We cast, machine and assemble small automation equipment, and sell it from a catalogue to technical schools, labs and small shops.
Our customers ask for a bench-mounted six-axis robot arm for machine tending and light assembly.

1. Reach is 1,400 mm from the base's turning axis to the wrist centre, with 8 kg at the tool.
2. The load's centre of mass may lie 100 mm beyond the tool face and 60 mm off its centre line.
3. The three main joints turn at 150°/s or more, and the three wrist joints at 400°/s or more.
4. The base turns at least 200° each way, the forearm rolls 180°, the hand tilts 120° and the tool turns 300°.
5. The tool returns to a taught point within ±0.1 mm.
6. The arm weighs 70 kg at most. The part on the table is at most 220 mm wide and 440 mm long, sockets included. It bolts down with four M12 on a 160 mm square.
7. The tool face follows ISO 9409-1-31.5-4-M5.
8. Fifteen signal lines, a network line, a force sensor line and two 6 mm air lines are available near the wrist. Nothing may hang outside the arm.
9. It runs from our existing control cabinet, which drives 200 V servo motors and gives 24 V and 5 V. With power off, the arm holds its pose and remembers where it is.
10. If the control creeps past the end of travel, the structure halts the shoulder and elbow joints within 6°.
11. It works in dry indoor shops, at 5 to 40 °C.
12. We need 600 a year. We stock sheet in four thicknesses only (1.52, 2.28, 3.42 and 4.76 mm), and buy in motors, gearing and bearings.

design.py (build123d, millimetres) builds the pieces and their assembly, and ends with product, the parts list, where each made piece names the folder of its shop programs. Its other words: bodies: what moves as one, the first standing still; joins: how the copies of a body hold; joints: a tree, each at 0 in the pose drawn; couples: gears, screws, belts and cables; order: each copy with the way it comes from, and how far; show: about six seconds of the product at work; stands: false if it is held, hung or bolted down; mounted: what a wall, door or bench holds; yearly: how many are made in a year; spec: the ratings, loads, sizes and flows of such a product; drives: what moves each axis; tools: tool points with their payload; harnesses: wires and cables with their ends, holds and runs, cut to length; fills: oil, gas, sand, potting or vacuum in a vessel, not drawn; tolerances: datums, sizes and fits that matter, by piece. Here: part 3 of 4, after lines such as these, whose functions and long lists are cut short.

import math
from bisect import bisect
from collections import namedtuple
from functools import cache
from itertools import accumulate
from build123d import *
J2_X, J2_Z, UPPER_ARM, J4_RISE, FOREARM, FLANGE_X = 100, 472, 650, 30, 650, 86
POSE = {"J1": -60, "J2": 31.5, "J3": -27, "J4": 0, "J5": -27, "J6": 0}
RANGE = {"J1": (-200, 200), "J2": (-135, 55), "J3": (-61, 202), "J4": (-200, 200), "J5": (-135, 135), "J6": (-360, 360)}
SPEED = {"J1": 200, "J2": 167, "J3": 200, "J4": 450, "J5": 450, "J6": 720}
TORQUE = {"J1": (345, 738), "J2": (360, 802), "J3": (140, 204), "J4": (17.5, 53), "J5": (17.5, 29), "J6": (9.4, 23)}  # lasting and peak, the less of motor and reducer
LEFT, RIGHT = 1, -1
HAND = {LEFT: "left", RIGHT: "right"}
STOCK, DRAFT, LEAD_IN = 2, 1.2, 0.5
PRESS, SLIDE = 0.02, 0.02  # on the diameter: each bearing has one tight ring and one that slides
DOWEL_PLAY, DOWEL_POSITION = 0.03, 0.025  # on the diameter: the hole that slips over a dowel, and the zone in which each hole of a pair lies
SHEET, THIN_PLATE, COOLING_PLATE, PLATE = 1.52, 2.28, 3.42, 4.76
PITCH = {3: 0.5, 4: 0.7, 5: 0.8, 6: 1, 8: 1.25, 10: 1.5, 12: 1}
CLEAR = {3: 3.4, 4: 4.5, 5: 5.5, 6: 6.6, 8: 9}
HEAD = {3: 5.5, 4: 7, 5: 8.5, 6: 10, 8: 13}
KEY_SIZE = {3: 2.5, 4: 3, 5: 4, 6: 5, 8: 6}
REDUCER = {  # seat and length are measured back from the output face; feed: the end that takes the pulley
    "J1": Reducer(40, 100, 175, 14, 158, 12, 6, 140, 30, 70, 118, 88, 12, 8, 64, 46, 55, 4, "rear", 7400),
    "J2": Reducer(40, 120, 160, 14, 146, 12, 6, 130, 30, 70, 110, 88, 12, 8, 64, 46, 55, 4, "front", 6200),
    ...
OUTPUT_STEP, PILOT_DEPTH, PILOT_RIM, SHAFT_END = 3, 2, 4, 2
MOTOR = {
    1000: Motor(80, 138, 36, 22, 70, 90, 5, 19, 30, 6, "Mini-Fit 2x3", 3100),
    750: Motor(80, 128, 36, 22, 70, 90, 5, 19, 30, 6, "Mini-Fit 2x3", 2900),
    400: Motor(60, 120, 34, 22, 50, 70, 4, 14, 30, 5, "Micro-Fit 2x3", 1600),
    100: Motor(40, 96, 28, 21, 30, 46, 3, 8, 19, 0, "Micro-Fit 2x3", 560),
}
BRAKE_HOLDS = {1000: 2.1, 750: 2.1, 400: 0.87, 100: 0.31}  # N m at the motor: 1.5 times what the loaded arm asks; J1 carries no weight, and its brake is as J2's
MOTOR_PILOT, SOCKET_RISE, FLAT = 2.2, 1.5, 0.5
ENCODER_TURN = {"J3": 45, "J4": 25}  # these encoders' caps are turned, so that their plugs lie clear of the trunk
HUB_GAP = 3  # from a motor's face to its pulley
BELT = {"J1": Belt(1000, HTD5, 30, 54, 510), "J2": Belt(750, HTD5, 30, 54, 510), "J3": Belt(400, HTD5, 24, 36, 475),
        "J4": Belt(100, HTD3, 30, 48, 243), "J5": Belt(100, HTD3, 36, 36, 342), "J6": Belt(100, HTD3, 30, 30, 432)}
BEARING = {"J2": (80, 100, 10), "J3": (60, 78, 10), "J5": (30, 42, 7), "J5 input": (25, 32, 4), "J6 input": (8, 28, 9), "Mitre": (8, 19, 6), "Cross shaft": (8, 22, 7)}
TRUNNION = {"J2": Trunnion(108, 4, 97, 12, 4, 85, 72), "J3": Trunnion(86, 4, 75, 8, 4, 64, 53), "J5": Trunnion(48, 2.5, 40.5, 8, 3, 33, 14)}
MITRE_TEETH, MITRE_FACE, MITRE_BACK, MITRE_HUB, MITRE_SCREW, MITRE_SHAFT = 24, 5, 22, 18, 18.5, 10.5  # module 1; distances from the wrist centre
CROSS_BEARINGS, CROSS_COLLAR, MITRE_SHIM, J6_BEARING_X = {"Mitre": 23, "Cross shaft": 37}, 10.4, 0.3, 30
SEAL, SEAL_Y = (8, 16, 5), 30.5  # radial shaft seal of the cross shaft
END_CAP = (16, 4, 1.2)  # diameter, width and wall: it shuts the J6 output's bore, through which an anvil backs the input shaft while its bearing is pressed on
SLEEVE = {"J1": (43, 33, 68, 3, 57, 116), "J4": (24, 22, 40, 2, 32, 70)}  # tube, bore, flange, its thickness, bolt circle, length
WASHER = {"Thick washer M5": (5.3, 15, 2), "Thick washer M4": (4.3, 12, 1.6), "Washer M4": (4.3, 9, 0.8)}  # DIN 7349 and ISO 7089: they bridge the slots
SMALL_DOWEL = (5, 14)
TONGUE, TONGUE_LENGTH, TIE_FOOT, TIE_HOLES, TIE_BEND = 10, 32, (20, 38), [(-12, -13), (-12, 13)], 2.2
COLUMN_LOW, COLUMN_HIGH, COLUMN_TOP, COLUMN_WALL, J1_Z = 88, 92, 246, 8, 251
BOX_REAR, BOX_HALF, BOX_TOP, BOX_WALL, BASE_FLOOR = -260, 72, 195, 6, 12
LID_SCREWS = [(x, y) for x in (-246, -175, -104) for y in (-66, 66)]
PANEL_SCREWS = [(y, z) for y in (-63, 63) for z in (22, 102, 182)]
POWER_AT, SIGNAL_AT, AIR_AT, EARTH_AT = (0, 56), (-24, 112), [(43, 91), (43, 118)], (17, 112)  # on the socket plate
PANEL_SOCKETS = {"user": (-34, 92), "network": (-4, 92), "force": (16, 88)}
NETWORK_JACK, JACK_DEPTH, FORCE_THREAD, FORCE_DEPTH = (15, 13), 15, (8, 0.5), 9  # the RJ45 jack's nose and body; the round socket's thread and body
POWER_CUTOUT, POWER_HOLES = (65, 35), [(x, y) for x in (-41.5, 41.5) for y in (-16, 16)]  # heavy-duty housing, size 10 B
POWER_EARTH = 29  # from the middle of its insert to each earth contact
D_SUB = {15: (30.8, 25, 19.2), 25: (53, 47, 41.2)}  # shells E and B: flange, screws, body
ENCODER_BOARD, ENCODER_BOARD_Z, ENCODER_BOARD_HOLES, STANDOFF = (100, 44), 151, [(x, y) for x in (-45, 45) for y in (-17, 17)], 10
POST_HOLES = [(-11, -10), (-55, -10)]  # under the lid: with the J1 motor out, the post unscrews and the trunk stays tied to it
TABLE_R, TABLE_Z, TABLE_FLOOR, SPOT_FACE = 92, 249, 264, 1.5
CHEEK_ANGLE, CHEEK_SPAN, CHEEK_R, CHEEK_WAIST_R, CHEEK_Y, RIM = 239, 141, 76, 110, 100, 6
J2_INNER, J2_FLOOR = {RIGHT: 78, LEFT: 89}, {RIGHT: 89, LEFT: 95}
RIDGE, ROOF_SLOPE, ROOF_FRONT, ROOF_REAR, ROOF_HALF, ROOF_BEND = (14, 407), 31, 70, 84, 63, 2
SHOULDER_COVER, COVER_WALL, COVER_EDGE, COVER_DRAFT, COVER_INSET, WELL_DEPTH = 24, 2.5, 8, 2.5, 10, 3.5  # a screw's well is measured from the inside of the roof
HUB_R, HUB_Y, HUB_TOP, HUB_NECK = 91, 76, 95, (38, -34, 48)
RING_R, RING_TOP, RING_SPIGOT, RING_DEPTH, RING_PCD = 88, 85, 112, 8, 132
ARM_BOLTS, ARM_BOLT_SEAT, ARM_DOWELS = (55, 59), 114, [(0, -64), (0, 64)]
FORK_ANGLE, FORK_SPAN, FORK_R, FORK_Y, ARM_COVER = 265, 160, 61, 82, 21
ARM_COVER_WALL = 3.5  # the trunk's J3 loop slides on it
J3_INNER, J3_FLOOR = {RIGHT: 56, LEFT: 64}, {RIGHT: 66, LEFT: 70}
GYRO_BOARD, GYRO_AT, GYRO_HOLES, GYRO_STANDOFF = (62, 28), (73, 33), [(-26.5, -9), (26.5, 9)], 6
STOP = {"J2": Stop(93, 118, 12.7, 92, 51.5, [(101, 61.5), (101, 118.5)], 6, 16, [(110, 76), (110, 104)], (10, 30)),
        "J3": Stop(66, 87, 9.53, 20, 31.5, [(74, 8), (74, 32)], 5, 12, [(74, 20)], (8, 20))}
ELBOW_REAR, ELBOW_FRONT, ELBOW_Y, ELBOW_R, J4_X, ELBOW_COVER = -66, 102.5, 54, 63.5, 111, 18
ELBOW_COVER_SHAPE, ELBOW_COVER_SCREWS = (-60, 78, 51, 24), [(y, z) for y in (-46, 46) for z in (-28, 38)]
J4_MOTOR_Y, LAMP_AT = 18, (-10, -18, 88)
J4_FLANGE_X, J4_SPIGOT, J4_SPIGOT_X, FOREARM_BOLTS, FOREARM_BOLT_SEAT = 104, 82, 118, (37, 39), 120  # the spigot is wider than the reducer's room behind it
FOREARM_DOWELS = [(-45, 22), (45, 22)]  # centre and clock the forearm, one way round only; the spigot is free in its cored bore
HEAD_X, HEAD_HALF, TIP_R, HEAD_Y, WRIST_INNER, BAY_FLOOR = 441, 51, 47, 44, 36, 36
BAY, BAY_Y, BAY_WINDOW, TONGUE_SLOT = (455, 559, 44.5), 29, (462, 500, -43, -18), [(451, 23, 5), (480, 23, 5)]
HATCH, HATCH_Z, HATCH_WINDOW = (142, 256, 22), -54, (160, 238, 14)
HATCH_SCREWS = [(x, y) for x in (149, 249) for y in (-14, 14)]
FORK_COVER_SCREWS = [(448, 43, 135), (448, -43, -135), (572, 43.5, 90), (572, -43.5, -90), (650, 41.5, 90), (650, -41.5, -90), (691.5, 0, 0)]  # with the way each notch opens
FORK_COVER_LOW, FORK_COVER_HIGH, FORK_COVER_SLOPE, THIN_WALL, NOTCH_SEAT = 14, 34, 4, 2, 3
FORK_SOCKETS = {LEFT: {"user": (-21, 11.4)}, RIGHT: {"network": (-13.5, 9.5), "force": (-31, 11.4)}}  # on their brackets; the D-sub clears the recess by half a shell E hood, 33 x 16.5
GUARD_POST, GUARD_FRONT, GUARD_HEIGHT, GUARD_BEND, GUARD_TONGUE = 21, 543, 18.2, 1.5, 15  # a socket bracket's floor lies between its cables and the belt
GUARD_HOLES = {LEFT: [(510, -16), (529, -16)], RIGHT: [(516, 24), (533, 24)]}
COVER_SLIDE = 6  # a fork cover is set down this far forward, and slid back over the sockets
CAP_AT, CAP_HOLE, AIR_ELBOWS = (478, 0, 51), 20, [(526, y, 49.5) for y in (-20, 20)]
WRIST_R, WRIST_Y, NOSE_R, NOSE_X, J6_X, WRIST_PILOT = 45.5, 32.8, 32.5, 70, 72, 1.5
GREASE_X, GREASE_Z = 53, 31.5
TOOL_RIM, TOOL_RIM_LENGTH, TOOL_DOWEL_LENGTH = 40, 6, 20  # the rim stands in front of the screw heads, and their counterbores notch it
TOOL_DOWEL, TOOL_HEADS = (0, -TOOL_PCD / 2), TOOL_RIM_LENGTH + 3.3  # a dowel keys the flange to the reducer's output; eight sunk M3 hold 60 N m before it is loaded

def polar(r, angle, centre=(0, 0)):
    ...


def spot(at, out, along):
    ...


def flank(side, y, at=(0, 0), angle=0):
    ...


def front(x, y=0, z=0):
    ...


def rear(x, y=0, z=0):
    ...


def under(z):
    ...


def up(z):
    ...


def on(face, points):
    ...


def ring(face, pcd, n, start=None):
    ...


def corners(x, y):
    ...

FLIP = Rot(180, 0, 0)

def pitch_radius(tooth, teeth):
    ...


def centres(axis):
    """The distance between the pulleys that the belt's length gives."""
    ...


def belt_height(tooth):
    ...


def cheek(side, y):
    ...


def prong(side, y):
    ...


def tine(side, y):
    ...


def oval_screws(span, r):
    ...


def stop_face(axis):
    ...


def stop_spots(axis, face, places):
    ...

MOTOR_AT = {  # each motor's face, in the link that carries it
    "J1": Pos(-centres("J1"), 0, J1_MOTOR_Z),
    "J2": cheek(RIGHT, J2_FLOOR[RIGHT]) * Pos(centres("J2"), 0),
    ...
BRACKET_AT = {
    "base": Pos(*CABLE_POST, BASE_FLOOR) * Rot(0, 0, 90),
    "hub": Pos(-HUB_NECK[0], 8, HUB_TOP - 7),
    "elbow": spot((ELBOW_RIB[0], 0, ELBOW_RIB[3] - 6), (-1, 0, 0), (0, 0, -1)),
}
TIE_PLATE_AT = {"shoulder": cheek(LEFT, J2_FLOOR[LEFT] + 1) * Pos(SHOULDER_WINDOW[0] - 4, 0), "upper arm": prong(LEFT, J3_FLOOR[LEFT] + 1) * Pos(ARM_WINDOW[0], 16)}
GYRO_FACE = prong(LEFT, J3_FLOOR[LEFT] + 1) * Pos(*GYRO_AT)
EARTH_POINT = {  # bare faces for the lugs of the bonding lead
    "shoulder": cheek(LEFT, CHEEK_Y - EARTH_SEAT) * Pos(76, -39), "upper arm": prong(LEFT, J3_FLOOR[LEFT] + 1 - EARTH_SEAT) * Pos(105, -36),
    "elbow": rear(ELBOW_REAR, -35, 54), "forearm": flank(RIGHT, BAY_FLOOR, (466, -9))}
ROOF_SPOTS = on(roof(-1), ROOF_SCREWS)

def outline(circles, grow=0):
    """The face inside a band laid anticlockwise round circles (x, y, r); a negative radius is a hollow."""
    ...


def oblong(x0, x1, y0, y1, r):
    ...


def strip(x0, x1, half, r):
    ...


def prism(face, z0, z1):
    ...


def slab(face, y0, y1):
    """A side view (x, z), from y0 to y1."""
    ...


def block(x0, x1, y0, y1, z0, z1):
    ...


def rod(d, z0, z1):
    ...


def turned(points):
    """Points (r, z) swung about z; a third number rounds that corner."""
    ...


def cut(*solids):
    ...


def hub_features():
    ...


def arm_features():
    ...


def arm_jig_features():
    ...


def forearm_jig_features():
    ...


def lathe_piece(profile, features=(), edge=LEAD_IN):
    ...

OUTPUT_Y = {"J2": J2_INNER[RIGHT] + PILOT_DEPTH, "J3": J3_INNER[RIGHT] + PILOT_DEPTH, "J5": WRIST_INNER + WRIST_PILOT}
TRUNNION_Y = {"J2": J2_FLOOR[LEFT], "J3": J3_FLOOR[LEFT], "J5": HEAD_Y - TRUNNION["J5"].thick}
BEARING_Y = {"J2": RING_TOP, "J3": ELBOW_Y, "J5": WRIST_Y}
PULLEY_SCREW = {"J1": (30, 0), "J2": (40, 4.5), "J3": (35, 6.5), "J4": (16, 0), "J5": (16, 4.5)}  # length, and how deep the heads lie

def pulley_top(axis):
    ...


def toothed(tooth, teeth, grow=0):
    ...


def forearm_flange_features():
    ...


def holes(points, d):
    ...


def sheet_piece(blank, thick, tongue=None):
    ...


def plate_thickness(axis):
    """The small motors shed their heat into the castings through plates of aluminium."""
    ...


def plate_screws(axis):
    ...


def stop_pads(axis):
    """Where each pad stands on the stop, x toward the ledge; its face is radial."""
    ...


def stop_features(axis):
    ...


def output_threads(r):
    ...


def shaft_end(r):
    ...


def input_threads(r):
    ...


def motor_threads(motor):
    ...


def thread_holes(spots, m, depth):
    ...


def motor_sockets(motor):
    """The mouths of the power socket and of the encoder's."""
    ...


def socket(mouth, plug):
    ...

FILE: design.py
def make_motor_encoder(watts):
    motor = MOTOR[watts]
    with BuildPart() as encoder:
        add(rod(0.8 * motor.frame, -motor.length, motor.encoder - motor.length))
        fillet(encoder.edges().sort_by(Axis.Z)[0], 3)
        socket(motor_sockets(motor)[1], "JST GH 6")
        cut(rod(motor.shaft + 1, 10 - motor.length, 0))
    return encoder.part


KEY_LENGTH, KEY_FROM = 22, 3.5


def key_top(motor):
    return motor.shaft / 2 + (motor.key / 2 - 0.5 if motor.key else -FLAT)


def make_key(watts):
    motor = MOTOR[watts]  # DIN 6885 A
    with BuildPart() as key:
        with BuildSketch(Plane(front(key_top(motor), 0, KEY_FROM + KEY_LENGTH / 2))):
            SlotOverall(KEY_LENGTH, motor.key, rotation=90)
        extrude(amount=-motor.key)
    return key.part


def make_motor_rotor(watts):
    motor = MOTOR[watts]
    back = motor.encoder - motor.length
    with BuildPart() as rotor:
        add(rod(motor.shaft, 11 - motor.length, motor.shaft_length))
        chamfer(rotor.edges().sort_by(Axis.Z)[-1], LEAD_IN)
        add([rod(motor.frame / 2, back + motor.brake + 6, -10), rod(0.7 * motor.frame, back + 8, back + 12)])  # magnets, brake disc
        cut(make_key(watts) if motor.key else block(key_top(motor), motor.shaft, -5, 5, HUB_GAP, motor.shaft_length))
    return rotor.part


def pulley_screw_height(tooth, hub):
    return HUB_GAP + tooth.hub / 2 if hub else belt_height(tooth)


def make_motor_pulley(axis, hub=True):
    watts, tooth, teeth, _, _ = BELT[axis]
    motor, r, low = MOTOR[watts], pitch_radius(tooth, teeth) - tooth.land, HUB_GAP + tooth.hub + tooth.rim
    with BuildPart() as pulley:
        add(prism(toothed(tooth, teeth), low, low + tooth.face))
        add([rod(2 * r + 4.5, z, z + tooth.rim) for z in (low - tooth.rim, low + tooth.face)])
        if hub:
            add(rod(2 * key_top(motor) + 11, HUB_GAP, low))
        cut(rod(motor.shaft, 0, 40), rod(tooth.set_screw, 0, 30).moved(front(0, 0, pulley_screw_height(tooth, hub))))
        if motor.key:
            cut(block(0, key_top(motor) + 0.3, -motor.key / 2, motor.key / 2, 0, 40))
    return pulley.part


def belt_path(axis):
    """Pitch radii, the slant of the runs and their length."""
    belt = BELT[axis]
    r1, r2 = pitch_radius(belt.tooth, belt.small), pitch_radius(belt.tooth, belt.large)
    slant = math.asin((r1 - r2) / centres(axis))
    return r1, r2, slant, centres(axis) * math.cos(slant)


def make_belt(axis):
    tooth, c, (r1, r2, a, run) = BELT[axis].tooth, centres(axis), belt_path(axis)

    def point(s, h):  # s along the pitch line from the top of the motor's pulley, h outside it
        wrap = r2 * (math.pi - 2 * a)
        if s < run:
            return (r1 + h) * math.sin(a) + s * math.cos(a), (r1 + h) * math.cos(a) - s * math.sin(a)
        if s < run + wrap:
            return polar(r2 + h, 90 - math.degrees(a + (s - run) / r2), (c, 0))
        s -= run + wrap
        if s < run:
            return c + (r2 + h) * math.sin(a) - s * math.cos(a), -(r2 + h) * math.cos(a) - s * math.sin(a)
        return polar(r1 + h, math.degrees(a - (s - run) / r1) - 90)

    flank_points = [(0.2 * tooth.groove, 0.88 * tooth.depth), (0.42 * tooth.groove, 0.5 * tooth.depth), (0.46 * tooth.groove, 0.1 * tooth.depth), (0.56 * tooth.groove, 0)]
    one = [(-u, h) for u, h in flank_points[::-1]] + flank_points
    teeth = [point((k + 0.5) * tooth.pitch + u, 0.03 - tooth.land - h) for k in range(BELT[axis].length // tooth.pitch) for u, h in one]
    with BuildPart() as belt:
        add(prism(Face(outline([(0, 0, r1), (c, 0, r2)], tooth.back).outer_wire(), [Wire.make_polygon(teeth)]), -tooth.width / 2, tooth.width / 2), clean=False)
    return belt.part


MITRE_SCREWS = [front(4 - FLAT + 5, 0, MITRE_SCREW), Rot(0, 0, 90) * front(4 + 5, 0, MITRE_SCREW)]  # the first bears on the flat


def make_mitre_gear():
    """The apex of the pitch cone is the origin."""
    cone, back = MITRE_TEETH / 2 * math.sqrt(2), CROSS_BEARINGS["Mitre"] - MITRE_SHIM
    toe = 1 - MITRE_FACE / cone
    tooth = [(-1.6, 0.95), (-0.6, 0.88), (0, 0.72), (0.55, 0.5), (1, 0.28)]  # height over the pitch cone, half thickness
    heel = [Vector(cone + h, w * math.sqrt(2), cone - h) / math.sqrt(2) for h, w in tooth + [(h, -w) for h, w in tooth[::-1]]]
    root = Vector(cone - 1.25, cone + 1.25) / math.sqrt(2)
    one = Solid.make_loft([Wire.make_polygon([p * toe for p in heel]), Wire.make_polygon(heel)], True)
    with BuildPart() as gear:
        add(turned([(4, MITRE_SHAFT), (root.X * toe + root.Y * toe - MITRE_SHAFT, MITRE_SHAFT), (root.X * toe, root.Y * toe), (root.X, root.Y), (MITRE_HUB / 2, root.X + root.Y - MITRE_HUB / 2),
                    (MITRE_HUB / 2, MITRE_BACK), (CROSS_COLLAR / 2, MITRE_BACK), (CROSS_COLLAR / 2, back), (4, back)]))
        with PolarLocations(0, MITRE_TEETH):
            add(one)
        cut(*(rod(3, -7, 5).moved(place) for place in MITRE_SCREWS))
    return gear.part


def race_diameters(name, outer):
    bore, od, _ = BEARING[name]
    split = bore + 0.325 * (od - bore)
    return (split + 0.2, od) if outer else (bore, split)


def make_bearing_race(name, outer):
    (bore, od), width = race_diameters(name, outer), BEARING[name][2]
    with BuildPart() as race:
        add(lathe_piece(([(od, 0, width)], [(bore, 0, width)]), edge=0.2))
        if name in TRUNNION and outer:
            cut(rod(bore + 2, 0.3 * width - 0.1, 0.7 * width + 0.1))
        elif name in TRUNNION:  # the row of balls
            add(rod(od + 2, 0.3 * width, 0.7 * width).cut(rod(bore, 0, width)))
    return race.part


def make_seal():
    shaft, rim, width = SEAL[0] / 2, SEAL[1] / 2 + PRESS, SEAL[2]
    with BuildPart() as seal:  # the lip faces the gears
        add(turned([(rim, 0), (rim, width), (shaft + 0.6, width), (shaft - 0.1, 1.2), (shaft + 0.4, 0.4), (shaft + 1.4, 0.4), (shaft + 1.6, width - 1.2), (rim - 1.2, width - 1.2), (rim - 1.2, 0)]))
    return seal.part


def make_end_cap():
    rim, (_, width, wall) = END_CAP[0] / 2 + PRESS, END_CAP
    with BuildPart() as cap:  # its hollow faces the grease
        add(turned([(0, 0), (rim, 0), (rim, LEAD_IN - width), (rim - LEAD_IN, -width), (rim - wall, -width), (rim - wall, -wall), (0, -wall)]))
    return cap.part


def hexagon_socket(across, top, depth):
    with BuildSketch(Plane.XY.offset(top)) as hexagon:
        RegularPolygon(across / 2, 6, major_radius=False)
    extrude(hexagon.sketch, -depth, mode=Mode.SUBTRACT)


def make_screw(standard, m, length):
    tip = [(0, -length), (0.38 * m, -length), (m / 2, 0.12 * m - length)]
    head = {"ISO4762": [(m / 2, 0), (HEAD[m] / 2, 0), (HEAD[m] / 2, 0.9 * m), (0.45 * HEAD[m], m), (0, m)],
            "ISO7380": [(m / 2, 0), (0.95 * m, 0), (0.95 * m, 0.09 * m), (0.75 * m, 0.36 * m), (0.42 * m, 0.55 * m), (0, 0.55 * m)],
            "ISO4026": [(m / 2, 0), (0, 0)]}[standard]
    with BuildPart() as screw:
        add(turned(tip + head))
        hexagon_socket({"ISO4762": KEY_SIZE[m], "ISO4026": m / 2}.get(standard, (m + 1) / 2), head[-1][1], 0.45 * m)
    return screw.part


NUT = {3: (5.5, 2.4), 4: (7, 3.2), 8: (10, 2), 12: (18, 6)}
LOCK_WASHER, SEALING_WASHER, RING_LUG = 0.5, 0.8, 0.8


def hexagon(across, z0, z1):
    with BuildSketch(Plane.XY.offset(z0)) as flats:
        RegularPolygon(across / 2, 6, major_radius=False)
    extrude(flats.sketch, z1 - z0)


def make_nut(m):
    with BuildPart() as nut:
        hexagon(NUT[m][0], 0, NUT[m][1])
        Hole(m / 2)
    return nut.part


def make_washer(bore, d, thick):
    return sheet_piece((outline([(0, 0, d / 2)]), holes([(0, 0)], bore)), thick)


def make_standoff(height, stud=0, across=5.5):
    with BuildPart() as standoff:
        hexagon(across, 0, height)
        cut(rod(3, 1 if stud else 0, height))
        if stud:
            add(rod(3, -stud, 0))
    return standoff.part


def make_dowel(d, length):
    return lathe_piece(([(d, 0, length)], []))


def make_jack_post():
    return make_standoff(4.5, stud=5, across=5)


def d_sub_nuts(pins):
    return [Pos(side * D_SUB[pins][1] / 2, 0) for side in (-1, 1)]


def make_d_sub(pins):
    flange, _, body = D_SUB[pins]
    with BuildPart() as d_sub:
        add([prism(outline(strip(-flange / 2, flange / 2, 6.25, 1)), -1, 0), *(rod(5, -4, 0).moved(place) for place in d_sub_nuts(pins))])
        thread_holes(d_sub_nuts(pins), 3, 4)
        add(prism(outline([(body / 2 - 4.5, -2, 2), (body / 2 - 3.5, 2, 2), (3.5 - body / 2, 2, 2), (4.5 - body / 2, -2, 2)]), 0, 6))
        add(prism(outline(strip(0.3 - body / 2, body / 2 - 0.3, 5, 1.5)), -6, 0))
        rows = 3 if pins == 15 else 2
        spacing = 2.29 if pins == 15 else 2.77
        thread_holes(on(up(6), [((k - (pins - 1) / 2) * spacing / rows, (k % rows - (rows - 1) / 2) * 5.8 / rows) for k in range(pins)]), 1, 4)
    return d_sub.part


def make_network_jack():
    """Pushed through its panel from behind, until the shell's two spring barbs catch. The mouth is to IEC 60603-7."""
    w, h = (size / 2 for size in NETWORK_JACK)
    barb = Face(Wire.make_polygon([(w, SHEET + 0.05), (w + 0.5, SHEET + 0.05), (w, SHEET + 2.5)]))
    with BuildPart() as jack:
        add([prism(outline(strip(-w, w, h, 0.6)), 0, SHEET + 3), prism(outline(oblong(-w - 1, w + 1, -h - 1.4, h, 0.6)), -JACK_DEPTH, 0)])
        with PolarLocations(0, 2):
            add(slab(barb, -2.5, 2.5))
            add(block(w - 1.1, w - 0.4, -h, h, -6, SHEET + 3), mode=Mode.SUBTRACT)
        cut(*(block(-half, half, -5, top, -9, SHEET + 3) for half, top in ((5.95, 1.9), (3.1, 3.5), (2.05, 5))))
    return jack.part


def make_force_socket():
    with BuildPart() as socket:
        hexagon(10, -2, 0)
        add([rod(FORCE_THREAD[0], 0, SHEET + 6), rod(7, -FORCE_DEPTH, 0)])
        cut(rod(6, 2, SHEET + 6).cut(block(-0.5, 0.5, 2.3, 4, 0, 10)))  # with its key
        thread_holes(ring(up(2), 3.2, 6), 0.7, 4)
    return socket.part


def make_power_socket():
    w, h = POWER_CUTOUT
    with BuildPart() as housing:
        add(sheet_piece((outline(strip(-46.5, 46.5, 21.5, 4)), holes(POWER_HOLES, CLEAR[4])), 4))
        add([prism(outline(strip(-36.5, 36.5, 21.5, 4)), 4, 28), prism(outline(strip(0.5 - w / 2, w / 2 - 0.5, h / 2 - 0.5, 3)), -6, 0)])
        cut(prism(outline(strip(-w / 2, w / 2, h / 2, 2)), 22, 28))
        thread_holes(on(up(22), [(8 * (i - 3), 5 * (j - 2.5)) for i in range(7) for j in range(6)]), 2, 8)
        add([block(x - 1, x + 1, -4, 4, 22, 27) for x in (-POWER_EARTH, POWER_EARTH)])  # earth contacts: first to make, last to break
        add([turned([(0, 0), (2.5, 0), (2.5, 3), (3.5, 3), (3.5, 4), (0, 4)]).moved(flank(side, 21.5, (x, 17))) for side in (LEFT, RIGHT) for x in (-22, 22)])  # pegs for the hood's two levers
    return housing.part


def make_air_union():
    with BuildPart() as union:
        hexagon(14, 0, 5)
        add([rod(12, -16, 12), rod(10, -18, 14)])
        Hole(2)
        cut(rod(6, -18, -5), rod(6, 1, 14))
    return union.part


def make_air_elbow():
    outlet = front(0, 0, 11)
    with BuildPart() as elbow:
        add(rod(10, 0, 17))
        fillet(elbow.edges().sort_by(Axis.Z)[-1], 3)
        hexagon(14, 0, 4)
        add([rod(12, -8, 0), rod(9.6, 0, 15).moved(outlet), rod(11.5, 15, 18).moved(outlet)])
        cut(rod(6, -8, 3), rod(4, 0, 12), rod(3.8, 0, 18).moved(outlet), rod(6, 7, 18).moved(outlet))
    return elbow.part


def make_lamp():
    with BuildPart() as lamp:
        add(rod(14, 0, 10))
        fillet(lamp.edges().sort_by(Axis.Z)[-1], 6)
        add([rod(16, 0, 2.5), rod(12, -16, 0)])
    return lamp.part


def make_blanking_cap():
    wall = CAP_AT[2] - BAY[2] - 0.5
    with BuildPart() as cap:
        with BuildSketch(Plane.XZ):
            with BuildLine():
                Polyline((0, 14), (0, 11), (7, 8), (7, -wall - 2), (CAP_HOLE / 2 - 0.5, -wall - 2), (CAP_HOLE / 2 + 0.6, -wall), (CAP_HOLE / 2, -wall), (CAP_HOLE / 2, 0), (17.5, 0), (17.5, 4))
                TangentArc((0, 14), (17.5, 4), tangent=(1, 0))
            make_face()
        revolve(axis=Axis.Z)
    return cap.part



LINK = {"base": Rot(0, 0, -90)}
LINK["shoulder"] = LINK["base"] * Rot(0, 0, POSE["J1"])
LINK["upper arm"] = LINK["shoulder"] * Pos(J2_X, 0, J2_Z) * Rot(0, -POSE["J2"], 0)
LINK["elbow"] = LINK["upper arm"] * up(UPPER_ARM) * Rot(0, -POSE["J3"], 0)
LINK["forearm"] = LINK["elbow"] * up(J4_RISE) * Rot(POSE["J4"], 0, 0)
LINK["wrist"] = LINK["forearm"] * Pos(FOREARM, 0, 0) * Rot(0, -POSE["J5"], 0)
LINK["flange"] = LINK["wrist"] * Rot(POSE["J6"], 0, 0)
L0, L1, L2, L3, L4, L5, L6 = LINK.values()
PIECES, PLACES, BODIES, JOINS, JOINTS, COUPLES, DRIVES, UNITS = {}, {}, {link: [] for link in LINK}, [], [], [], [], {}
WHITE, SHELL, CAST = "#e4e4e8 paint", "#e4e4e8 plastic", "aluminium A356"


def made(name, material, finish):
    PIECES[name] = {"folder": name.lower().replace(" ", "_"), "material": material, "finish": finish}
    return name


def bought(name, sold_as, **words):
    PIECES[name] = {"bought": sold_as, **words}
    return name


def fit(piece, body, *places):
    names = [f"{piece}-{len(PLACES.get(piece, [])) + k + 1}" for k in range(len(places))]
    PLACES.setdefault(piece, []).extend(places)
    BODIES.setdefault(body, []).extend(names)
    return names


def copies(piece, shape):
    return [place * shape for place in PLACES[piece]]


def point(place, x=0, y=0, z=0):
    return [round(v, 4) for v in (place * Pos(x, y, z)).position]


def way(place, x=0, y=0, z=1):
    return [round(v, 7) for v in (place * Pos(x, y, z)).position - place.position]


def threads(spots, m, depth, male=False, pitch=0):
    return [{"male": male, "d": m, "pitch": pitch or PITCH[m], "from": point(place), "to": point(place, z=-depth)} for place in spots]


def put(names, face=None, travel=60):
    return {"put": names, "from": way(face), "travel": travel} if face else {"put": names}


def group(name, steps, **move):
    return [{"group": name, "steps": steps}, {"put": [f"@{name}"], **move}]


def screws(body, m, length, spots, lift=0, standard="ISO4762", high_tensile=False):  # those of pulleys, gears, reducers and stops take thread locker
    """Cap screws are class 12.9: the tool flange's M3 take 2 N m; on motor plates M4 take 2.4 N m and M5 take 6. High-tensile button screws are class 10.9."""
    kind = {"ISO4762": "Cap", "ISO7380": "Button", "ISO4026": "Set"}[standard]
    piece = bought(f"{kind} screw M{m}x{length}", f"{standard} M{m}x{length}", finish="stainless steel" if kind == "Button" and not high_tensile else "blackened steel")
    return put(fit(piece, body, *(place * up(lift) for place in spots)), spots[0], length + 2)


def nuts(body, m, spots):
    return put(fit(bought(f"Nut M{m}", "ISO4035 M12x1" if m == 12 else f"ISO4032 M{m}"), body, *spots), spots[0], 20 if m == 12 else 12)


def hinge(name, carrier, body, at, **words):
    JOINTS.append({"name": name, "type": "hinge", "on": carrier, "moves": body, "at": point(at), "axis": way(at), **words})


OUTPUT = {  # each reducer's output face, in the link that is screwed to it
    "J1": L1 * up(J1_Z), "J2": L1 * cheek(RIGHT, OUTPUT_Y["J2"]), "J3": L2 * prong(RIGHT, OUTPUT_Y["J3"]),
    "J4": L4 * front(J4_X), "J5": L4 * tine(RIGHT, OUTPUT_Y["J5"]), "J6": L6 * front(J6_X)}
HOUSING = {  # the same face, in the link that holds the housing
    "J1": L0 * up(J1_Z), "J2": L2 * flank(RIGHT, OUTPUT_Y["J2"]), "J3": L3 * flank(RIGHT, OUTPUT_Y["J3"]),
    "J4": L3 * front(J4_X, 0, J4_RISE), "J5": L5 * flank(RIGHT, OUTPUT_Y["J5"]), "J6": L5 * front(J6_X) * Rot(0, 0, 30)}
BETWEEN = dict(zip(POSE, zip(LINK, list(LINK)[1:])))
for joint, links in BETWEEN.items():
    hinge(joint, *links, OUTPUT[joint], range=[end - POSE[joint] for end in RANGE[joint]])


def belt_places(axis):
    """The belt's frame on the motor's face, and both pulleys' frames, turned so that their grooves take its teeth."""
    face, (r1, r2, slant, run), half = LINK["forearm" if axis == "J6" else BETWEEN[axis][0]] * MOTOR_AT[axis], belt_path(axis), BELT[axis].tooth.pitch / 2
    target = (face.inverse() * OUTPUT["J5" if axis == "J6" else axis]).position
    frame = face * Rot(0, 0, math.degrees(math.atan2(target.Y, target.X)))
    return frame, frame * Rot(0, 0, 90 + math.degrees(half / r1 - slant)), frame * Pos(centres(axis), 0) * Rot(0, 0, 90 + math.degrees((run - half) / r2 - slant))

def reducer(axis, shaft_at=None):
    """The unit with its pulley: its copies, the steps that add the pulley, and the screws that hold its housing."""
    r, (inner, outer) = REDUCER[axis], BETWEEN[axis]
    holder, driven = (outer, inner) if r.feed == "front" else (inner, outer)
    sold_as = f"strain wave reducer unit size {r.size}, {r.ratio} to 1, flange {r.od}, sealed, with crossed roller bearing, peak {TORQUE[axis][1]} N m"
    shaft_at = shaft_at or spot(point(OUTPUT[axis]), way(OUTPUT[axis]), way(belt_places(axis)[2], 1, 0, 0))
    parts = [("housing", holder, HOUSING[axis], 0.64, []), ("output", driven, OUTPUT[axis], 0.18, threads(*output_threads(r))),
             ("wave generator", f"{axis} input", shaft_at, 0.18, threads(*input_threads(r)) if r.bore else [])]
    unit = [fit(bought(f"{axis} reducer {part}", sold_as, material="alloy steel", finish="bright steel", grams=round(share * r.grams), threads=tapped_holes), body, place)[0]
            for part, body, place, share, tapped_holes in parts]
    hinge(f"{axis} input", inner, f"{axis} input", OUTPUT[axis])
    COUPLES.append({"follows": f"{axis} input", "drive": axis, "ratio": r.ratio + 1 if r.feed == "front" else -r.ratio, "between": [unit[2], unit[r.feed != "front"]], "unit": True})
    pulley = []
    if r.bore:
        end, (length, sink) = shaft_at * shaft_end(r), PULLEY_SCREW[axis]
        wheel = fit(made(f"{axis} reducer pulley", "aluminium 6061-T6", "aluminium"), f"{axis} input", end)
        pulley = [put(wheel, end)]
        if axis == "J5":  # the flat unit leaves the belt's pull to a bearing on the pulley's hub
            races = bearing("J5 input", end * up(HEAD_Y - OUTPUT_Y[axis] - BEARING["J5 input"][2]), inner, "J5 input", inner=wheel[0])
            pulley = group("J5 pulley", [put(wheel), put(races, end * FLIP)], **{"from": way(end), "travel": 60})
        pulley.append(screws(f"{axis} input", r.in_m, length, ring(end, r.in_pcd, 6), pulley_top(axis) - sink))
    bolts = screws(holder, r.m, {"J1": 25, "J2": 25, "J3": 16, "J4": 14, "J5": 12, "J6": 10}[axis], ring(HOUSING[axis], r.pcd, r.n), r.flange - r.seat)
    return unit, pulley, bolts


def output_screws(axis, body, length, wall):
    r = REDUCER[axis]
    return screws(body, r.out_m, length, ring(OUTPUT[axis], r.out_pcd, r.out_n), wall)


def small_pulley(axis, body, place, hub=True):
    watts, tooth, teeth, _, _ = BELT[axis]
    motor, screw = MOTOR[watts], front(key_top(MOTOR[watts]) + 5, 0, pulley_screw_height(tooth, hub))
    name = "Cross shaft pulley" if not hub else "J5 motor pulley" if axis == "J5" else f"Timing pulley bore {motor.shaft}"
    piece = bought(name, f"timing pulley HTD {tooth.pitch}M, {teeth} teeth, {tooth.width} mm belt, bore {motor.shaft}" + ", without hub" * (not hub), material="aluminium 6061", finish="aluminium",
                   grams={19: 90, 14: 60, 8: 24 if axis == "J5" else 17}[motor.shaft], threads=threads([screw * up(0.5 if hub else 5.5)], tooth.set_screw, 5 if hub else 10))
    return [put(fit(piece, body, place), place), {**screws(body, tooth.set_screw, 5, [place * screw], standard="ISO4026"), "travel": 7 if hub else 12}]


def motor_drive(axis, body, turn, driven=None):
    """The motor on its plate, built aside; the screws that hold the plate; the belt."""
    watts, tooth, _, _, length = BELT[axis]
    motor, face, (frame, shaft_at, _), thick, (slot_points, m) = MOTOR[watts], LINK[body] * MOTOR_AT[axis], belt_places(axis), plate_thickness(axis), plate_screws(axis)
    sold_as, case_at, rotor = f"AC servo motor {watts} W 200 V, 6500 rpm at most, frame {motor.frame}, tapped flange, with absolute encoder and 24 V spring brake that holds at least {BRAKE_HOLDS[watts]} N m", face * Rot(0, 0, turn), f"{axis} rotor"
    parts = [("stator", body, case_at, 0.5, "black paint", threads(*motor_threads(motor))), ("brake", body, case_at, 0.23, "dark grey paint", []),
             ("encoder", body, case_at * Rot(0, 0, ENCODER_TURN.get(axis, 0)), 0.05, "black plastic", []), ("rotor", rotor, shaft_at, 0.22, "bright steel", [])]
    unit = UNITS[axis] = [fit(bought(f"Motor {watts} W {part}", sold_as, material="steel", finish=finish, grams=round(share * motor.grams), threads=tapped_holes), holder, place)[0]
                          for part, holder, place, share, finish, tapped_holes in parts]
    plate = made("Large motor plate" if motor.frame == 80 else f"{axis} motor plate", *(("aluminium 5052-H32", "aluminium") if thick == COOLING_PLATE else ("mild steel S235", "zinc steel")))
    mount = [put(fit(plate, body, face), face), screws(body, motor.m, {3: 8, 4: 12, 5: 12}[motor.m], ring(face, motor.pcd, 4), thick)]
    pulley = small_pulley(axis, rotor, shaft_at)
    if motor.key:
        key = bought(f"Parallel key {motor.key}", f"parallel key DIN 6885 A {motor.key} x {motor.key} x {KEY_LENGTH}", material="steel C45", finish="bright steel", grams=motor.key)
        steps = [put(unit), put(fit(key, rotor, shaft_at), shaft_at * front(0)), *pulley, *mount]
    else:
        steps = [put(unit), *mount, *pulley]
    belt = fit(bought(f"{axis} belt", f"timing belt round-tooth {tooth.pitch} mm, {tooth.width} wide, endless, {length} long, {length // tooth.pitch} teeth", material="rubber", finish="black rubber",
                      grams=round(length * tooth.width * tooth.pitch / 1450), flexible=True), body, frame * up(belt_height(tooth)))
    hinge(rotor, body, rotor, face)
    COUPLES.append({"follows": rotor, "drive": "J6 cross shaft" if driven else f"{axis} input", "between": [pulley[0]["put"][0], driven or f"{axis} reducer pulley-1"], "belt": belt[0]})
    DRIVES.append({"joint": axis, "by": [unit[0], unit[3]], "rated": TORQUE[axis][0], "peak": TORQUE[axis][1], "speed": SPEED[axis], "brake": True, **({"with": "J5"} if driven else {})})
    if axis == "J4":  # goes in from behind, pulley first
        move, seats, washer = {"from": way(face * FLIP), "travel": 160}, [place * FLIP for place in on(face, slot_points)], bought("Washer M4", "ISO7089 M4")
    else:
        move, seats = {"from": way(face), "travel": motor.length + 120}, on(face * up(thick), slot_points)
        washer = bought(f"Thick washer M{m}", f"thick washer DIN 7349 {m}.3, 200 HV", material="steel", finish="zinc steel", grams={4: 1.2, 5: 2.4}[m])
    if axis == "J1":  # comes down behind the shoulder, and its pulley is hooked into the hanging belt
        move = {"path": [way(face, 0, 0, 60), way(face, -40, 0, 0), way(face, 0, 0, 160)]}
    clamps = [put(fit(washer, body, *seats), seats[0], 20), screws(body, m, 12 if watts == 100 else 16, seats, WASHER[washer][2], "ISO7380" if axis == "J4" else "ISO4762")]
    return [*group(f"{axis} motor", steps, **move), *clamps], {"put": belt, "in_place": "threaded"}  # the endless belt is looped over its pulleys, and the plate then slid to tension it


def bearing(name, place, outer_body, inner_body, **pressed):
    """pressed: the copy that the outer or the inner ring is pressed to; the other ring slides."""
    bore, od, width = BEARING[name]
    number = {"Mitre": 698, "Cross shaft": 608}.get(name)
    sold_as, races = f"BEARING {number}" if number else f"{'thin section' if bore > 8 else 'deep groove'} ball bearing {bore} x {od} x {width}, sealed", {}
    for race, body in (("outer", outer_body), ("inner", inner_body)):
        small, large = race_diameters(name, race == "outer")
        words = {} if number else {"material": "bearing steel", "finish": "ground steel", "grams": round((large ** 2 - small ** 2) * width / 225)}
        races[race] = fit(bought(f"{name} bearing {race} ring", sold_as, **words), body, place)[0]
    JOINS.extend([races[race], copy, "press"] for race, copy in pressed.items())
    return list(races.values())


def second_bearing(axis, housing):
    inner, outer = BETWEEN[axis]
    place = LINK[outer] * flank(LEFT, BEARING_Y[axis] - BEARING[axis][2])
    return put(bearing(axis, place, outer, inner, outer=housing), place)


def trunnion(axis, face):
    """Friction under its flange carries the bearing's load: the M4 screws take 2.8 N m, the M3 take 0.8."""
    t, body = TRUNNION[axis], BETWEEN[axis][0]
    return [put(fit(made(f"{axis} trunnion", "steel C45", "blackened steel"), body, face), face),
            screws(body, t.m, 10 if t.m == 4 else 8, ring(face, t.pcd, t.n), t.thick, "ISO7380", high_tensile=t.m == 4)]


def lined_trunnion(axis, face):
    """The liner is pressed in on the bench, until its barb springs out behind the trunnion."""
    JOINS.extend([f"{axis} cable liner-1", f"{axis} trunnion-1", kind] for kind in ("press", "snap"))
    body, body_screws = trunnion(axis, face)
    liner = fit(made(f"{axis} cable liner", "acetal (POM)", "white plastic"), BETWEEN[axis][0], face * up(TRUNNION[axis].thick))
    return [*group(f"lined {axis} trunnion", [put(body["put"]), put(liner, face)], **{"from": way(face), "travel": 60}), body_screws]


def stop(axis, body, casting):
    s, face, plate = STOP[axis], LINK[body] * stop_face(axis), made(f"{axis} stop", "steel C45", "zinc steel")
    size = "Large stop" if axis == "J2" else "Stop"
    pads = fit(made(f"{size} pad", "rubber", "#8c8c88 plastic"), body, *(face * place for place in stop_pads(axis)))  # cast polyurethane, 90 Shore A
    dowels = fit(bought(f"{size} dowel", "ISO2338 {}x{}".format(*s.dowel)), body, *stop_spots(axis, face * up(s.thick - s.dowel[1]), s.dowels))
    JOINS.extend([*([pad, f"{plate}-1", "glue"] for pad in pads), *([dowel, casting, "press"] for dowel in dowels)])
    return [*group(plate, [put(fit(plate, body, face)), put(pads, face)], **{"from": way(face, 1, 0, 0) if axis == "J3" else way(face), "travel": 60}),
            screws(body, s.m, s.length, stop_spots(axis, face, s.screws), s.thick - s.m), put(dowels, face)]


def lock_washer(body, place):
    return put(fit(bought("Lock washer", "serrated lock washer DIN 6798 A 4.3", material="spring steel", finish="zinc steel", grams=0.2), body, place), place, 10)


def earth_screw(link):
    face = LINK[link] * EARTH_POINT[link]
    return [lock_washer(link, face), put(fit(bought("Earth screw", "ISO7380 M4x8", finish="stainless steel"), link, face * up(LOCK_WASHER + RING_LUG)), face, 10)]


def bracket(body, face, piece, points=TIE_HOLES, standing=False):
    """A standing bracket's tongue points away from the face."""
    place = face * under(THIN_PLATE) if standing else face
    heads = [hole * (FLIP if standing else up(THIN_PLATE)) for hole in on(place, points)]
    return [put(fit(made(piece, "mild steel S235", "zinc steel"), body, place), face), screws(body, 4, 8, heads, 0, "ISO7380")]


def small_dowels(body, face, points, depth, pressed_in, piece="Flange dowel", length=SMALL_DOWEL[1]):
    dowels = fit(bought(piece, f"ISO2338 {SMALL_DOWEL[0]}x{length}"), body, *on(face * up(-depth), points))
    JOINS.extend([dowel, pressed_in, "press"] for dowel in dowels)
    return put(dowels, face, 20)


def dowel_positions():
    """The tolerances of the pieces that meet on two dowels."""
    dowelled = {"Arm hub": hub_features(), "Upper arm": arm_features() + arm_jig_features(), "J2 stop": stop_features("J2"),
                "Forearm flange": forearm_flange_features(), "Forearm": forearm_jig_features()}
    return {piece: {"features": [{"at": point(place, z=-3), "size": "H7", "position": DOWEL_POSITION} for f in features if f.name.endswith("dowels") for place in f.spots]}
            for piece, features in dowelled.items()}


def by_way_of(step, *moves):
    return {"put": step["put"], "path": list(moves)}


def flute_screws(body, m, length, face, bolts):
    """Each is laid into its groove from the side."""
    return [by_way_of(screws(body, m, length, on(face, [at])), way(face, 0, 0, length + 2), way(face, *at, 0)) for at in corners(*bolts)]


def lid(name, body, face, points, m):
    return [put(fit(made(name, "steel DC01", WHITE), body, face), face), screws(body, m, 2 * m, on(face, points), SHEET, "ISO7380")]


def d_sub(body, pins, place):
    piece = bought(f"D-sub socket {pins}", f"D-sub panel socket, {pins} pins{', high density' * (pins == 15)}, metal shell, solder cups, M3 clinch nuts", material="PBT", finish="black plastic",
                   grams=pins // 2, threads=threads(d_sub_nuts(pins), 3, 4))
    post = bought("Jack post", "D-sub jack post M3, 5 across flats", material="brass", finish="nickel", grams=1, threads=threads([Location()], 3, 5, True))
    return [put(fit(piece, body, place * up(-SHEET)), place * FLIP), put(fit(post, body, *(place * nut for nut in d_sub_nuts(pins))), place, 8)]


def user_sockets(body, panel, face, sockets):
    """Signal, network and force sensor lines each have a socket that takes no other's plug. Their shells bear on the earthed panel."""
    steps = []
    for name, at in sockets.items():
        place = face * Pos(*at)
        if name == "user":
            steps += d_sub(body, 15, place)
        elif name == "network":
            jack = bought("Network jack", "shielded RJ45 snap-in panel jack, Cat5e, insulation displacement terminals", material="PBT", finish="black plastic", grams=6)
            steps.append(put(fit(jack, body, place * up(-SHEET)), place * FLIP))
            JOINS.append([steps[-1]["put"][0], panel, "snap"])
        else:
            m, pitch = FORCE_THREAD
            socket = bought("Force sensor socket", "round push-pull panel socket, 6 pins, keyed, rear mount M8x0.5, solder cups", material="brass", finish="nickel", grams=5,
                            threads=threads([up(SHEET + 6)], m, SHEET + 6, True, pitch))
            nut = bought("Socket nut", "panel nut M8x0.5, 10 across flats", material="brass", finish="nickel", grams=0.6, threads=threads([up(NUT[m][1])], m, NUT[m][1], pitch=pitch))
            steps += [put(fit(socket, body, place * up(-SHEET)), place * FLIP), put(fit(nut, body, place), place, 12)]
    return steps


def guard_face(side):
    return L4 * flank(side, BAY_FLOOR + GUARD_POST)


def fit_fork_sockets():
    steps, post = [], bought("Standoff M3x21", f"brass spacer M3 x {GUARD_POST}, hexagonal, with stud", material="brass", finish="brass", grams=4,
                             threads=threads([up(GUARD_POST)], 3, 8) + threads([Location()], 3, 6, True))
    for side, hand in HAND.items():
        face = guard_face(side)
        plate = fit(made(f"{hand.title()} socket bracket", "steel DC01", "zinc steel"), "forearm", face)
        sockets = user_sockets("forearm", plate[0], face * front(GUARD_FRONT), FORK_SOCKETS[side])
        steps += [put(fit(post, "forearm", *on(face * up(-GUARD_POST), GUARD_HOLES[side])), face), *group(f"{hand} sockets", [put(plate), *sockets], **{"from": way(face), "travel": 40}),
                  screws("forearm", 3, 6, on(face, GUARD_HOLES[side]), SHEET, "ISO7380")]
    return steps


def into_fork(axis, outward, shift=PILOT_DEPTH + 0.3):
    """A link slides in between the cheeks, then sideways onto its pilot."""
    return {"path": [way(OUTPUT[axis], 0, 0, -shift), outward]}


PANEL_AT = L0 * rear(BOX_REAR)
EARTH_LUG = PANEL_AT * Pos(*EARTH_AT) * under(-NUT[4][1] - LOCK_WASHER)
SCREEN_LUG = EARTH_LUG * up(RING_LUG + NUT[4][1])


def fit_base():
    """The belt goes in through the rear window and is hung round its pulley before the trunk is drawn through both."""
    steps = [put(fit(made("Base", CAST, WHITE), "base", L0)), *bracket("base", L0 * BRACKET_AT["base"], "Cable post", POST_HOLES, standing=True)]
    unit, pulley, bolts = reducer("J1")
    return [*steps, *group("J1 reducer", [put(unit), *pulley], **{"from": way(L0), "travel": 120}), bolts, by_way_of(put(["J1 belt-1"]), way(L0, 0, 0, -50), way(L0, -330, 0, 0))]


def fit_base_motor():
    """It shuts the way to the cable post, and so follows the harness."""
    return motor_drive("J1", "base", 180)[0]


def fit_socket_plate():
    outside, inside, board = PANEL_AT * up(SHEET), lambda at: PANEL_AT * Pos(*at) * FLIP, PANEL_AT * Pos(0, ENCODER_BOARD_Z) * Rot(0, 180, 0)
    power = bought("Power socket", "heavy-duty bulkhead socket size 10 B, 42 pins and leading earth, 250 V 10 A, with locking pegs", material="aluminium", finish="grey paint", grams=190)
    union = bought("Air union", "push-in bulkhead union for 6 mm tube, M12x1", material="brass", finish="nickel", grams=20, threads=threads([Location()], 12, 16, True))
    spacer = bought("Standoff M3x10", "brass board spacer M3 x 10, hexagonal, tapped through", material="brass", finish="brass", grams=2, threads=threads([up(STANDOFF)], 3, STANDOFF))
    panel = [put(fit(made("Socket plate", "steel DC01", "zinc steel"), "base", PANEL_AT)),
             put(fit(bought("Earth stud", "ISO4762 M4x16", finish="zinc steel"), "base", outside * Pos(*EARTH_AT)), outside), nuts("base", 4, [inside(EARTH_AT)]),
             lock_washer("base", EARTH_LUG * up(-LOCK_WASHER)), nuts("base", 4, [EARTH_LUG * up(RING_LUG)]), nuts("base", 4, [SCREEN_LUG * up(RING_LUG)]),
             *d_sub("base", 25, outside * Pos(*SIGNAL_AT)), *user_sockets("base", "Socket plate-1", outside, PANEL_SOCKETS),
             put(fit(union, "base", *on(outside, AIR_AT)), outside), nuts("base", 12, [inside(at) for at in AIR_AT]),
             put(fit(power, "base", outside * Pos(*POWER_AT)), outside), screws("base", 4, 10, on(outside * Pos(*POWER_AT), POWER_HOLES), 4), nuts("base", 4, on(inside(POWER_AT), POWER_HOLES)),
             put(fit(spacer, "base", *on(board, ENCODER_BOARD_HOLES)), board), screws("base", 3, 6, on(outside * Pos(0, ENCODER_BOARD_Z), ENCODER_BOARD_HOLES), 0, "ISO7380"),
             put(fit(made("Encoder board", "FR4", "green"), "base", board * up(STANDOFF)), board), screws("base", 3, 6, on(board, ENCODER_BOARD_HOLES), STANDOFF + 1.6, "ISO7380")]
    return [*group("socket plate", panel, **{"from": way(PANEL_AT), "travel": 60}), screws("base", 4, 8, on(outside, PANEL_SCREWS), 0, "ISO7380")]


def sleeve(axis, body, face):
    return [put(fit(made(f"{axis} cable sleeve", "acetal (POM)", "white plastic"), body, face), face, 280), screws(body, 3, 8, ring(face, SLEEVE[axis][4], 3), SLEEVE[axis][3], "ISO7380")]


def fit_shoulder():
    return [put(fit(made("Shoulder", CAST, WHITE), "shoulder", L1), L1), output_screws("J1", "shoulder", 25, TABLE_FLOOR - SPOT_FACE - J1_Z), *sleeve("J1", "shoulder", L1 * up(TABLE_FLOOR)),
            *bracket("shoulder", L1 * TIE_PLATE_AT["shoulder"], "Tie plate"), *earth_screw("shoulder"),
            put(fit(made("Shoulder roof", "steel DC01", WHITE), "shoulder", L1 * Pos(RIDGE[0], 0, RIDGE[1])), L1, 220),
            screws("shoulder", 4, 8, [L1 * place for place in ROOF_SPOTS], SHEET, "ISO7380")]


def fit_upper_arm():
    (unit, pulley, bolts), (motor, belt), left, top, gyro = reducer("J2"), motor_drive("J2", "shoulder", -90), L2 * flank(LEFT, HUB_Y), L2 * up(HUB_TOP), L2 * GYRO_FACE
    dowels = fit(bought("Dowel", "ISO2338 6x16"), "upper arm", *on(top * up(-8), ARM_DOWELS))
    JOINS.extend([dowel, "Arm hub-1", "press"] for dowel in dowels)
    spacer = bought("Standoff M3x6", "brass board spacer M3 x 6, hexagonal, with stud", material="brass", finish="brass", grams=1.5,
                    threads=threads([up(GYRO_STANDOFF)], 3, GYRO_STANDOFF - 1) + threads([Location()], 3, 6, True))
    hub = [put(fit(made("Arm hub", CAST, WHITE), "upper arm", L2)), put(unit, OUTPUT["J2"], 100), bolts,
           put(fit(made("Bearing ring", "aluminium 6061-T6", "#141416 anodised"), "upper arm", left), left), screws("upper arm", 5, 12, ring(left, RING_PCD, 6), RING_TOP - HUB_Y - 5.5),
           second_bearing("J2", "Bearing ring-1"), *bracket("upper arm", L2 * BRACKET_AT["hub"], "Cable bracket"), put(dowels, top)]
    return [*group("hub", hub, **into_fork("J2", way(L1, 150, 0, 200))), output_screws("J2", "shoulder", 20, J2_FLOOR[RIGHT] - OUTPUT_Y["J2"]),
            *lined_trunnion("J2", L1 * cheek(LEFT, J2_FLOOR[LEFT])), *pulley, *motor, belt,
            put(fit(made("Upper arm", CAST, WHITE), "upper arm", L2), L2), *flute_screws("upper arm", 8, 35, L2 * up(ARM_BOLT_SEAT), ARM_BOLTS), *stop("J2", "upper arm", "Upper arm-1"),
            *bracket("upper arm", L2 * TIE_PLATE_AT["upper arm"], "Long tie plate"), *earth_screw("upper arm"), put(fit(spacer, "upper arm", *on(gyro, GYRO_HOLES)), gyro),
            put(fit(made("Gyro board", "FR4", "green"), "upper arm", gyro * up(GYRO_STANDOFF)), gyro), screws("upper arm", 3, 6, on(gyro, GYRO_HOLES), GYRO_STANDOFF + 1.6, "ISO7380")]


def fit_elbow():
    (unit, pulley, bolts), (motor, belt) = reducer("J3"), motor_drive("J3", "upper arm", 0)
    (roll_unit, roll_pulley, roll_bolts), (roll_motor, roll_belt) = reducer("J4"), motor_drive("J4", "elbow", 0)
    lamp = bought("Power lamp", "screw-in LED dome indicator M12x1, 24 V 20 mA, red, 2.8 mm tabs", material="PC", finish="#d83020 plastic", grams=8, threads=threads([Location()], 12, 16, True))
    tongue, tongue_screws = bracket("elbow", L3 * BRACKET_AT["elbow"], "Cable bracket", standing=True)
    elbow = [put(fit(made("Elbow housing", CAST, WHITE), "elbow", L3)),
             *group("J4 reducer", [put(roll_unit), *roll_pulley], **{"from": way(OUTPUT["J4"]), "travel": 80}), roll_bolts,
             *roll_motor, roll_belt,  # the belt is put on and its tension tried through the J3 reducer's empty bore
             by_way_of(tongue, way(L3, -20, 0, 0), way(L3, -110, 0, -25)), tongue_screws,
             put(unit, OUTPUT["J3"]), bolts, second_bearing("J3", "Elbow housing-1"), *earth_screw("elbow"), put(fit(lamp, "elbow", L3 * Pos(LAMP_AT)), L3)]
    return [*group("elbow", elbow, **into_fork("J3", way(L2, 40, 0, 200))), output_screws("J3", "upper arm", 16, J3_FLOOR[RIGHT] - OUTPUT_Y["J3"]),
            *lined_trunnion("J3", L2 * prong(LEFT, J3_FLOOR[LEFT])), *stop("J3", "elbow", "Elbow housing-1"), *pulley, *motor, belt]


def fit_forearm():
    face = OUTPUT["J4"]
    air = bought("Air elbow", "push-in bulkhead swivel elbow for 6 mm tube, M12x1", material="brass", finish="nickel", grams=16, threads=threads([Location()], 12, 8, True))
    cap = bought("Blanking cap", "domed blanking plug for a 20 mm hole", material="rubber", finish="dark grey rubber", grams=9)
    JOINS.append([f"{cap}-1", "Forearm-1", "snap"])
    flange = [put(fit(made("Forearm flange", "aluminium 7075-T6", WHITE), "forearm", face)), small_dowels("forearm", face, FOREARM_DOWELS, J4_X - J4_FLANGE_X, "Forearm flange-1")]
    return [*group("forearm flange", flange, **{"from": way(face), "travel": 60}), output_screws("J4", "forearm", 16, J4_SPIGOT_X - J4_X), *sleeve("J4", "forearm", L4 * front(J4_SPIGOT_X)),
            put(fit(made("Forearm", CAST, WHITE), "forearm", L4), face), *flute_screws("forearm", 5, 16, L4 * front(FOREARM_BOLT_SEAT), FOREARM_BOLTS),
            put(fit(air, "forearm", *(L4 * Pos(at) for at in AIR_ELBOWS)), L4), put(fit(cap, "forearm", L4 * Pos(CAP_AT)), L4), *earth_screw("forearm")]

def fit_wrist():
    cross, side = "J6 cross shaft", L5 * flank(LEFT, 0)
    cross_at = spot(point(side), way(side), way(belt_places("J6")[2], 1, 0, 0))
    tooth_at = (side.inverse() * cross_at * Pos(1, 0)).position
    pinion_at = L5 * front(0) * Rot(0, 0, 180 / MITRE_TEETH - math.degrees(math.atan2(tooth_at.Y, tooth_at.X)))
    gear = bought("Mitre gear", f"mitre bevel gear, module 1, {MITRE_TEETH} teeth, bore 8, hardened and ground", material="hardened steel", finish="blackened steel", grams=20,
                  threads=threads([MITRE_SCREWS[0] * up(FLAT), MITRE_SCREWS[1]], 3, 5))
    shim = bought("Mitre shim", f"shim ring 8 x 11 x {MITRE_SHIM}, chosen for 0.05 of backlash", material="spring steel", finish="bright steel", grams=0.1)
    seal = bought("Cross shaft seal", "radial shaft seal DIN 3760 A {} x {} x {}".format(*SEAL), material="rubber", finish="black rubber", grams=2)
    end_cap = bought("J6 end cap", "sealing end cap {} x {}, NBR".format(*END_CAP), material="rubber", finish="black rubber", grams=1)
    plugs = [L5 * Pos(GREASE_X, 0) * face for face in (up(GREASE_Z), under(-GREASE_Z))]
    unit, pulley, bolts = reducer("J5")
    nose_unit, _, nose_bolts = reducer("J6", pinion_at * up(J6_X))
    hinge(cross, "wrist", cross, side * up(CROSS_BEARINGS["Cross shaft"]))
    COUPLES.append({"follows": cross, "drive": "J6 input", "ratio": -1, "between": [f"{gear}-2", f"{gear}-1"]})
    JOINS.extend([[f"{seal}-1", "J5 trunnion-1", "press"], [f"{end_cap}-1", nose_unit[1], "press"]])

    def mitre(body, place):
        return [put(fit(gear, body, place), place * FLIP), *(screws(body, 3, 5, [place * screw], standard="ISO4026") for screw in MITRE_SCREWS)]

    nose = [put(nose_unit), put(bearing("J6 input", pinion_at * up(J6_BEARING_X), "wrist", "J6 input", inner=nose_unit[2]), pinion_at * FLIP), *mitre("J6 input", pinion_at),
            put(fit(end_cap, "flange", OUTPUT["J6"]), OUTPUT["J6"], 20)]
    wrist = [put(fit(made("Wrist housing", CAST, WHITE), "wrist", L5)), *group("J6 reducer", nose, **{"from": way(OUTPUT["J6"]), "travel": 80}), nose_bolts,
             put(unit, OUTPUT["J5"]), bolts, second_bearing("J5", "Wrist housing-1")]  # both reducers' flanges are bedded in liquid gasket
    for plug in plugs:
        wrist += [put(fit(bought("Sealing washer", "NYLON M4"), "wrist", plug), plug), screws("wrist", 4, 6, [plug], SEALING_WASHER, "ISO7380")]
    body, body_screws = trunnion("J5", L4 * tine(LEFT, TRUNNION_Y["J5"]))
    near, far = (bearing(name, cross_at * up(y), "forearm", cross, inner="Cross shaft-1") for name, y in CROSS_BEARINGS.items())
    wheel = small_pulley("J6", cross, cross_at * up(BAY_FLOOR), hub=False)
    cartridge = [put(body["put"]), put(fit(seal, "forearm", side * up(SEAL_Y)), side),
                 *group("cross shaft", [put(fit(made("Cross shaft", "steel C45", "bright steel"), cross, cross_at)), put(far, side * FLIP), *wheel], **{"from": way(side), "travel": 50}),
                 put(near, side * FLIP), put(fit(shim, cross, side * up(CROSS_BEARINGS["Mitre"] - MITRE_SHIM)), side * FLIP), *mitre(cross, cross_at)]
    (bend_motor, bend_belt), (turn_motor, turn_belt) = motor_drive("J5", "forearm", 180), motor_drive("J6", "forearm", 90, wheel[0]["put"][0])
    tool = [put(fit(made("Tool flange", "steel C45", "nickel"), "flange", OUTPUT["J6"])), small_dowels("flange", OUTPUT["J6"], [TOOL_DOWEL], TOOL_DOWEL_LENGTH - FLANGE_X + J6_X, "Tool flange-1", "Tool dowel", TOOL_DOWEL_LENGTH)]
    return [*group("wrist", wrist, **into_fork("J5", way(L4, 120, 0, 0), WRIST_PILOT + 0.2)), output_screws("J5", "forearm", 8, HEAD_Y - 3 - OUTPUT_Y["J5"]),
            *group("trunnion", cartridge, **{"from": way(side), "travel": 60}), body_screws, *pulley, *bend_motor, *turn_motor, bend_belt, turn_belt,
            *group("tool flange", tool, **{"from": way(OUTPUT["J6"]), "travel": 60}), output_screws("J6", "flange", 10, FLANGE_X - J6_X - TOOL_HEADS)]


def fit_covers():
    back = L3 * rear(ELBOW_REAR)
    steps = [*lid("Base lid", "base", L0 * up(BOX_TOP), LID_SCREWS, 4), *lid("Forearm hatch", "forearm", L4 * under(HATCH_Z), HATCH_SCREWS, 3),
             put(fit(made("Elbow cover", "ABS V0", SHELL), "elbow", back), back), screws("elbow", 3, 8, on(back, ELBOW_COVER_SCREWS), NOTCH_SEAT)]
    for side in HAND:
        for name, body, face, points, depth, length in (("Shoulder cover", "shoulder", L1 * cheek(side, CHEEK_Y), oval_screws(CHEEK_SPAN, CHEEK_R), SHOULDER_COVER - COVER_WALL, 25),
                                                        ("Arm cover", "upper arm", L2 * prong(side, FORK_Y), oval_screws(FORK_SPAN - 14, FORK_R), ARM_COVER - ARM_COVER_WALL, 20)):
            steps += [put(fit(made(name, "ABS V0", SHELL), body, face), face), screws(body, 4, length, on(face, points), depth - WELL_DEPTH)]
        face = L4 * flank(side, HEAD_Y)
        cover = put(fit(made("Fork cover", "ABS V0", SHELL), "forearm", face))
        steps += [by_way_of(cover, way(face, COVER_SLIDE, 0, 0), way(face, 0, 0, 60)), screws("forearm", 3, 8, on(face, FORK_COVER_SCREWS), NOTCH_SEAT)]
    return steps


ORDER = [*fit_base(), *fit_shoulder(), *fit_upper_arm(), *fit_elbow(), *fit_forearm(), *fit_wrist(), *fit_base_motor(), *fit_socket_plate(), *fit_fork_sockets(), *fit_covers()]


# ---- Wiring. The controller stands in its own cabinet, with the six servo amplifiers and the two-channel stop circuit that cuts them and lets the brakes fall in
# Power socket:  200 V three-phase from each amplifier to its motor, 5.5, 4.4, 2.6 and 3 x 0.9 A; 24 V from six brake outputs, 0.5 A at most; 24 V to the lamp, 20 mA
# Earth:         from the power socket's leading contacts to the stud, and by a bonding lead to shoulder, upper arm, elbow and forearm, 0.04 ohm in all. Each motor also has its own earth wire
# Signal socket: 5 V, 0.7 A, fused on the encoder board, to the six encoders and the gyro board; an RS-485 pair back from each. 3.6 V from the board's cell to the encoders
# Screens:       each drain wire has its own pin, FG; the encoder board takes them to the socket plate through its lower standoffs
# User sockets:  15 signal lines in two screened cables to the left of the fork, network (T568B) and force sensor lines to the right; two air lines to the elbows on the forearm
#                Their screens end on the sockets' shells at both ends, and a lead joins the shells in the base to the earth stud. No wire goes to a cover
# Over each joint the trunk's cables and hoses lie loose and greased, along the axis of J1 and in a wide coil at the others, so that each bends and twists by itself; between the joints it is braided
# It is one unit: beyond the base its ends unplug or unscrew (the network jack is terminated anew), and it is drawn back through a joint to change a reducer or the J4 belt
# A new J1 belt is slipped over the socket plate and the unscrewed cable post

MOTOR_WIRE = {1000: ("AWG18", 5.5), 750: ("AWG18", 4.4), 400: ("AWG20", 2.6), 100: ("AWG24", 0.9)}
EARTH_WIRE = "AWG16 PTFE torsion green-yellow"
CORE_COLOURS = "white brown green yellow grey pink blue red black violet".split()


def sensor_nets(name):
    return ["+5V", "GND", f"{name}_A", f"{name}_B"] + ["VBAT"] * (name in POSE) + ["FG"]


SENSORS = [*POSE, "GYRO"]
PLUG_SENSORS = {"J2": SENSORS[1:6], "J3": ["J1", "GYRO"]}  # by the encoder board's sockets
ARM_PLUGS = {ref: [net for name in names for net in sensor_nets(name)] for ref, names in PLUG_SENSORS.items()}
SIGNAL_PLUG = ["5V_IN", "5V_IN", "GND", "GND", *(net for name in SENSORS[::-1] for net in sensor_nets(name)[2:4]), "VBAT_SENSE", "FG"]
USER_CABLES = [  # socket, pins in the order of their pairs, and the tag of the shell that takes the drain wire
    ("user", range(1, 9), "S1"), ("user", range(9, 16), "S2"), ("network", (1, 2, 3, 6, 5, 4, 7, 8), "S1"), ("force", range(1, 6), "S1")]
NETWORK_COLOURS = "white-orange orange white-green green white-blue blue white-brown brown".split()
SCREEN_LINKS = [("user in.S3", "network in.S2"), ("network in.S3", "force in.S2"), ("force in.S3", "screen earth.1")]


def end(copy, by, place, **words):
    return {"on": copy, "by": by, "at": point(place), "out": way(place), "row": way(place, 1, 0, 0), **words}


def cups(copy, place, count, rows, pitch, tags=0):
    """The solder cups behind a panel socket, and a row of tags on its shell."""
    columns = math.ceil(count / rows)
    pins = {str(k + 1): point(place, (k % columns - (columns - 1) / 2) * pitch, (k // columns - (rows - 1) / 2) * pitch) for k in range(count)}
    return end(copy, "solder", place, pins=pins | {f"S{k + 1}": point(place, (k - 1) * pitch, (rows + 1) / 2 * pitch) for k in range(tags)})


def user_cups(name, copy):
    piece, depth, *pins = {"user": ("D-sub socket 15", 6, 15, 3, 2.3), "network": ("Network jack", JACK_DEPTH, 8, 2, 2.5), "force": ("Force sensor socket", FORCE_DEPTH, 6, 2, 1.8)}[name]
    return cups(f"{piece}-{copy}", PLACES[piece][copy - 1] * under(-depth), *pins, tags=3)


def breakout(link, at, along):
    return {"at": point(link, *at), "along": way(link, *along)}


def tie(copy, link, at, along):
    return {"tie": copy, **breakout(link, at, along)}


def led(link, *points):
    return [point(link, *at) for at in points]
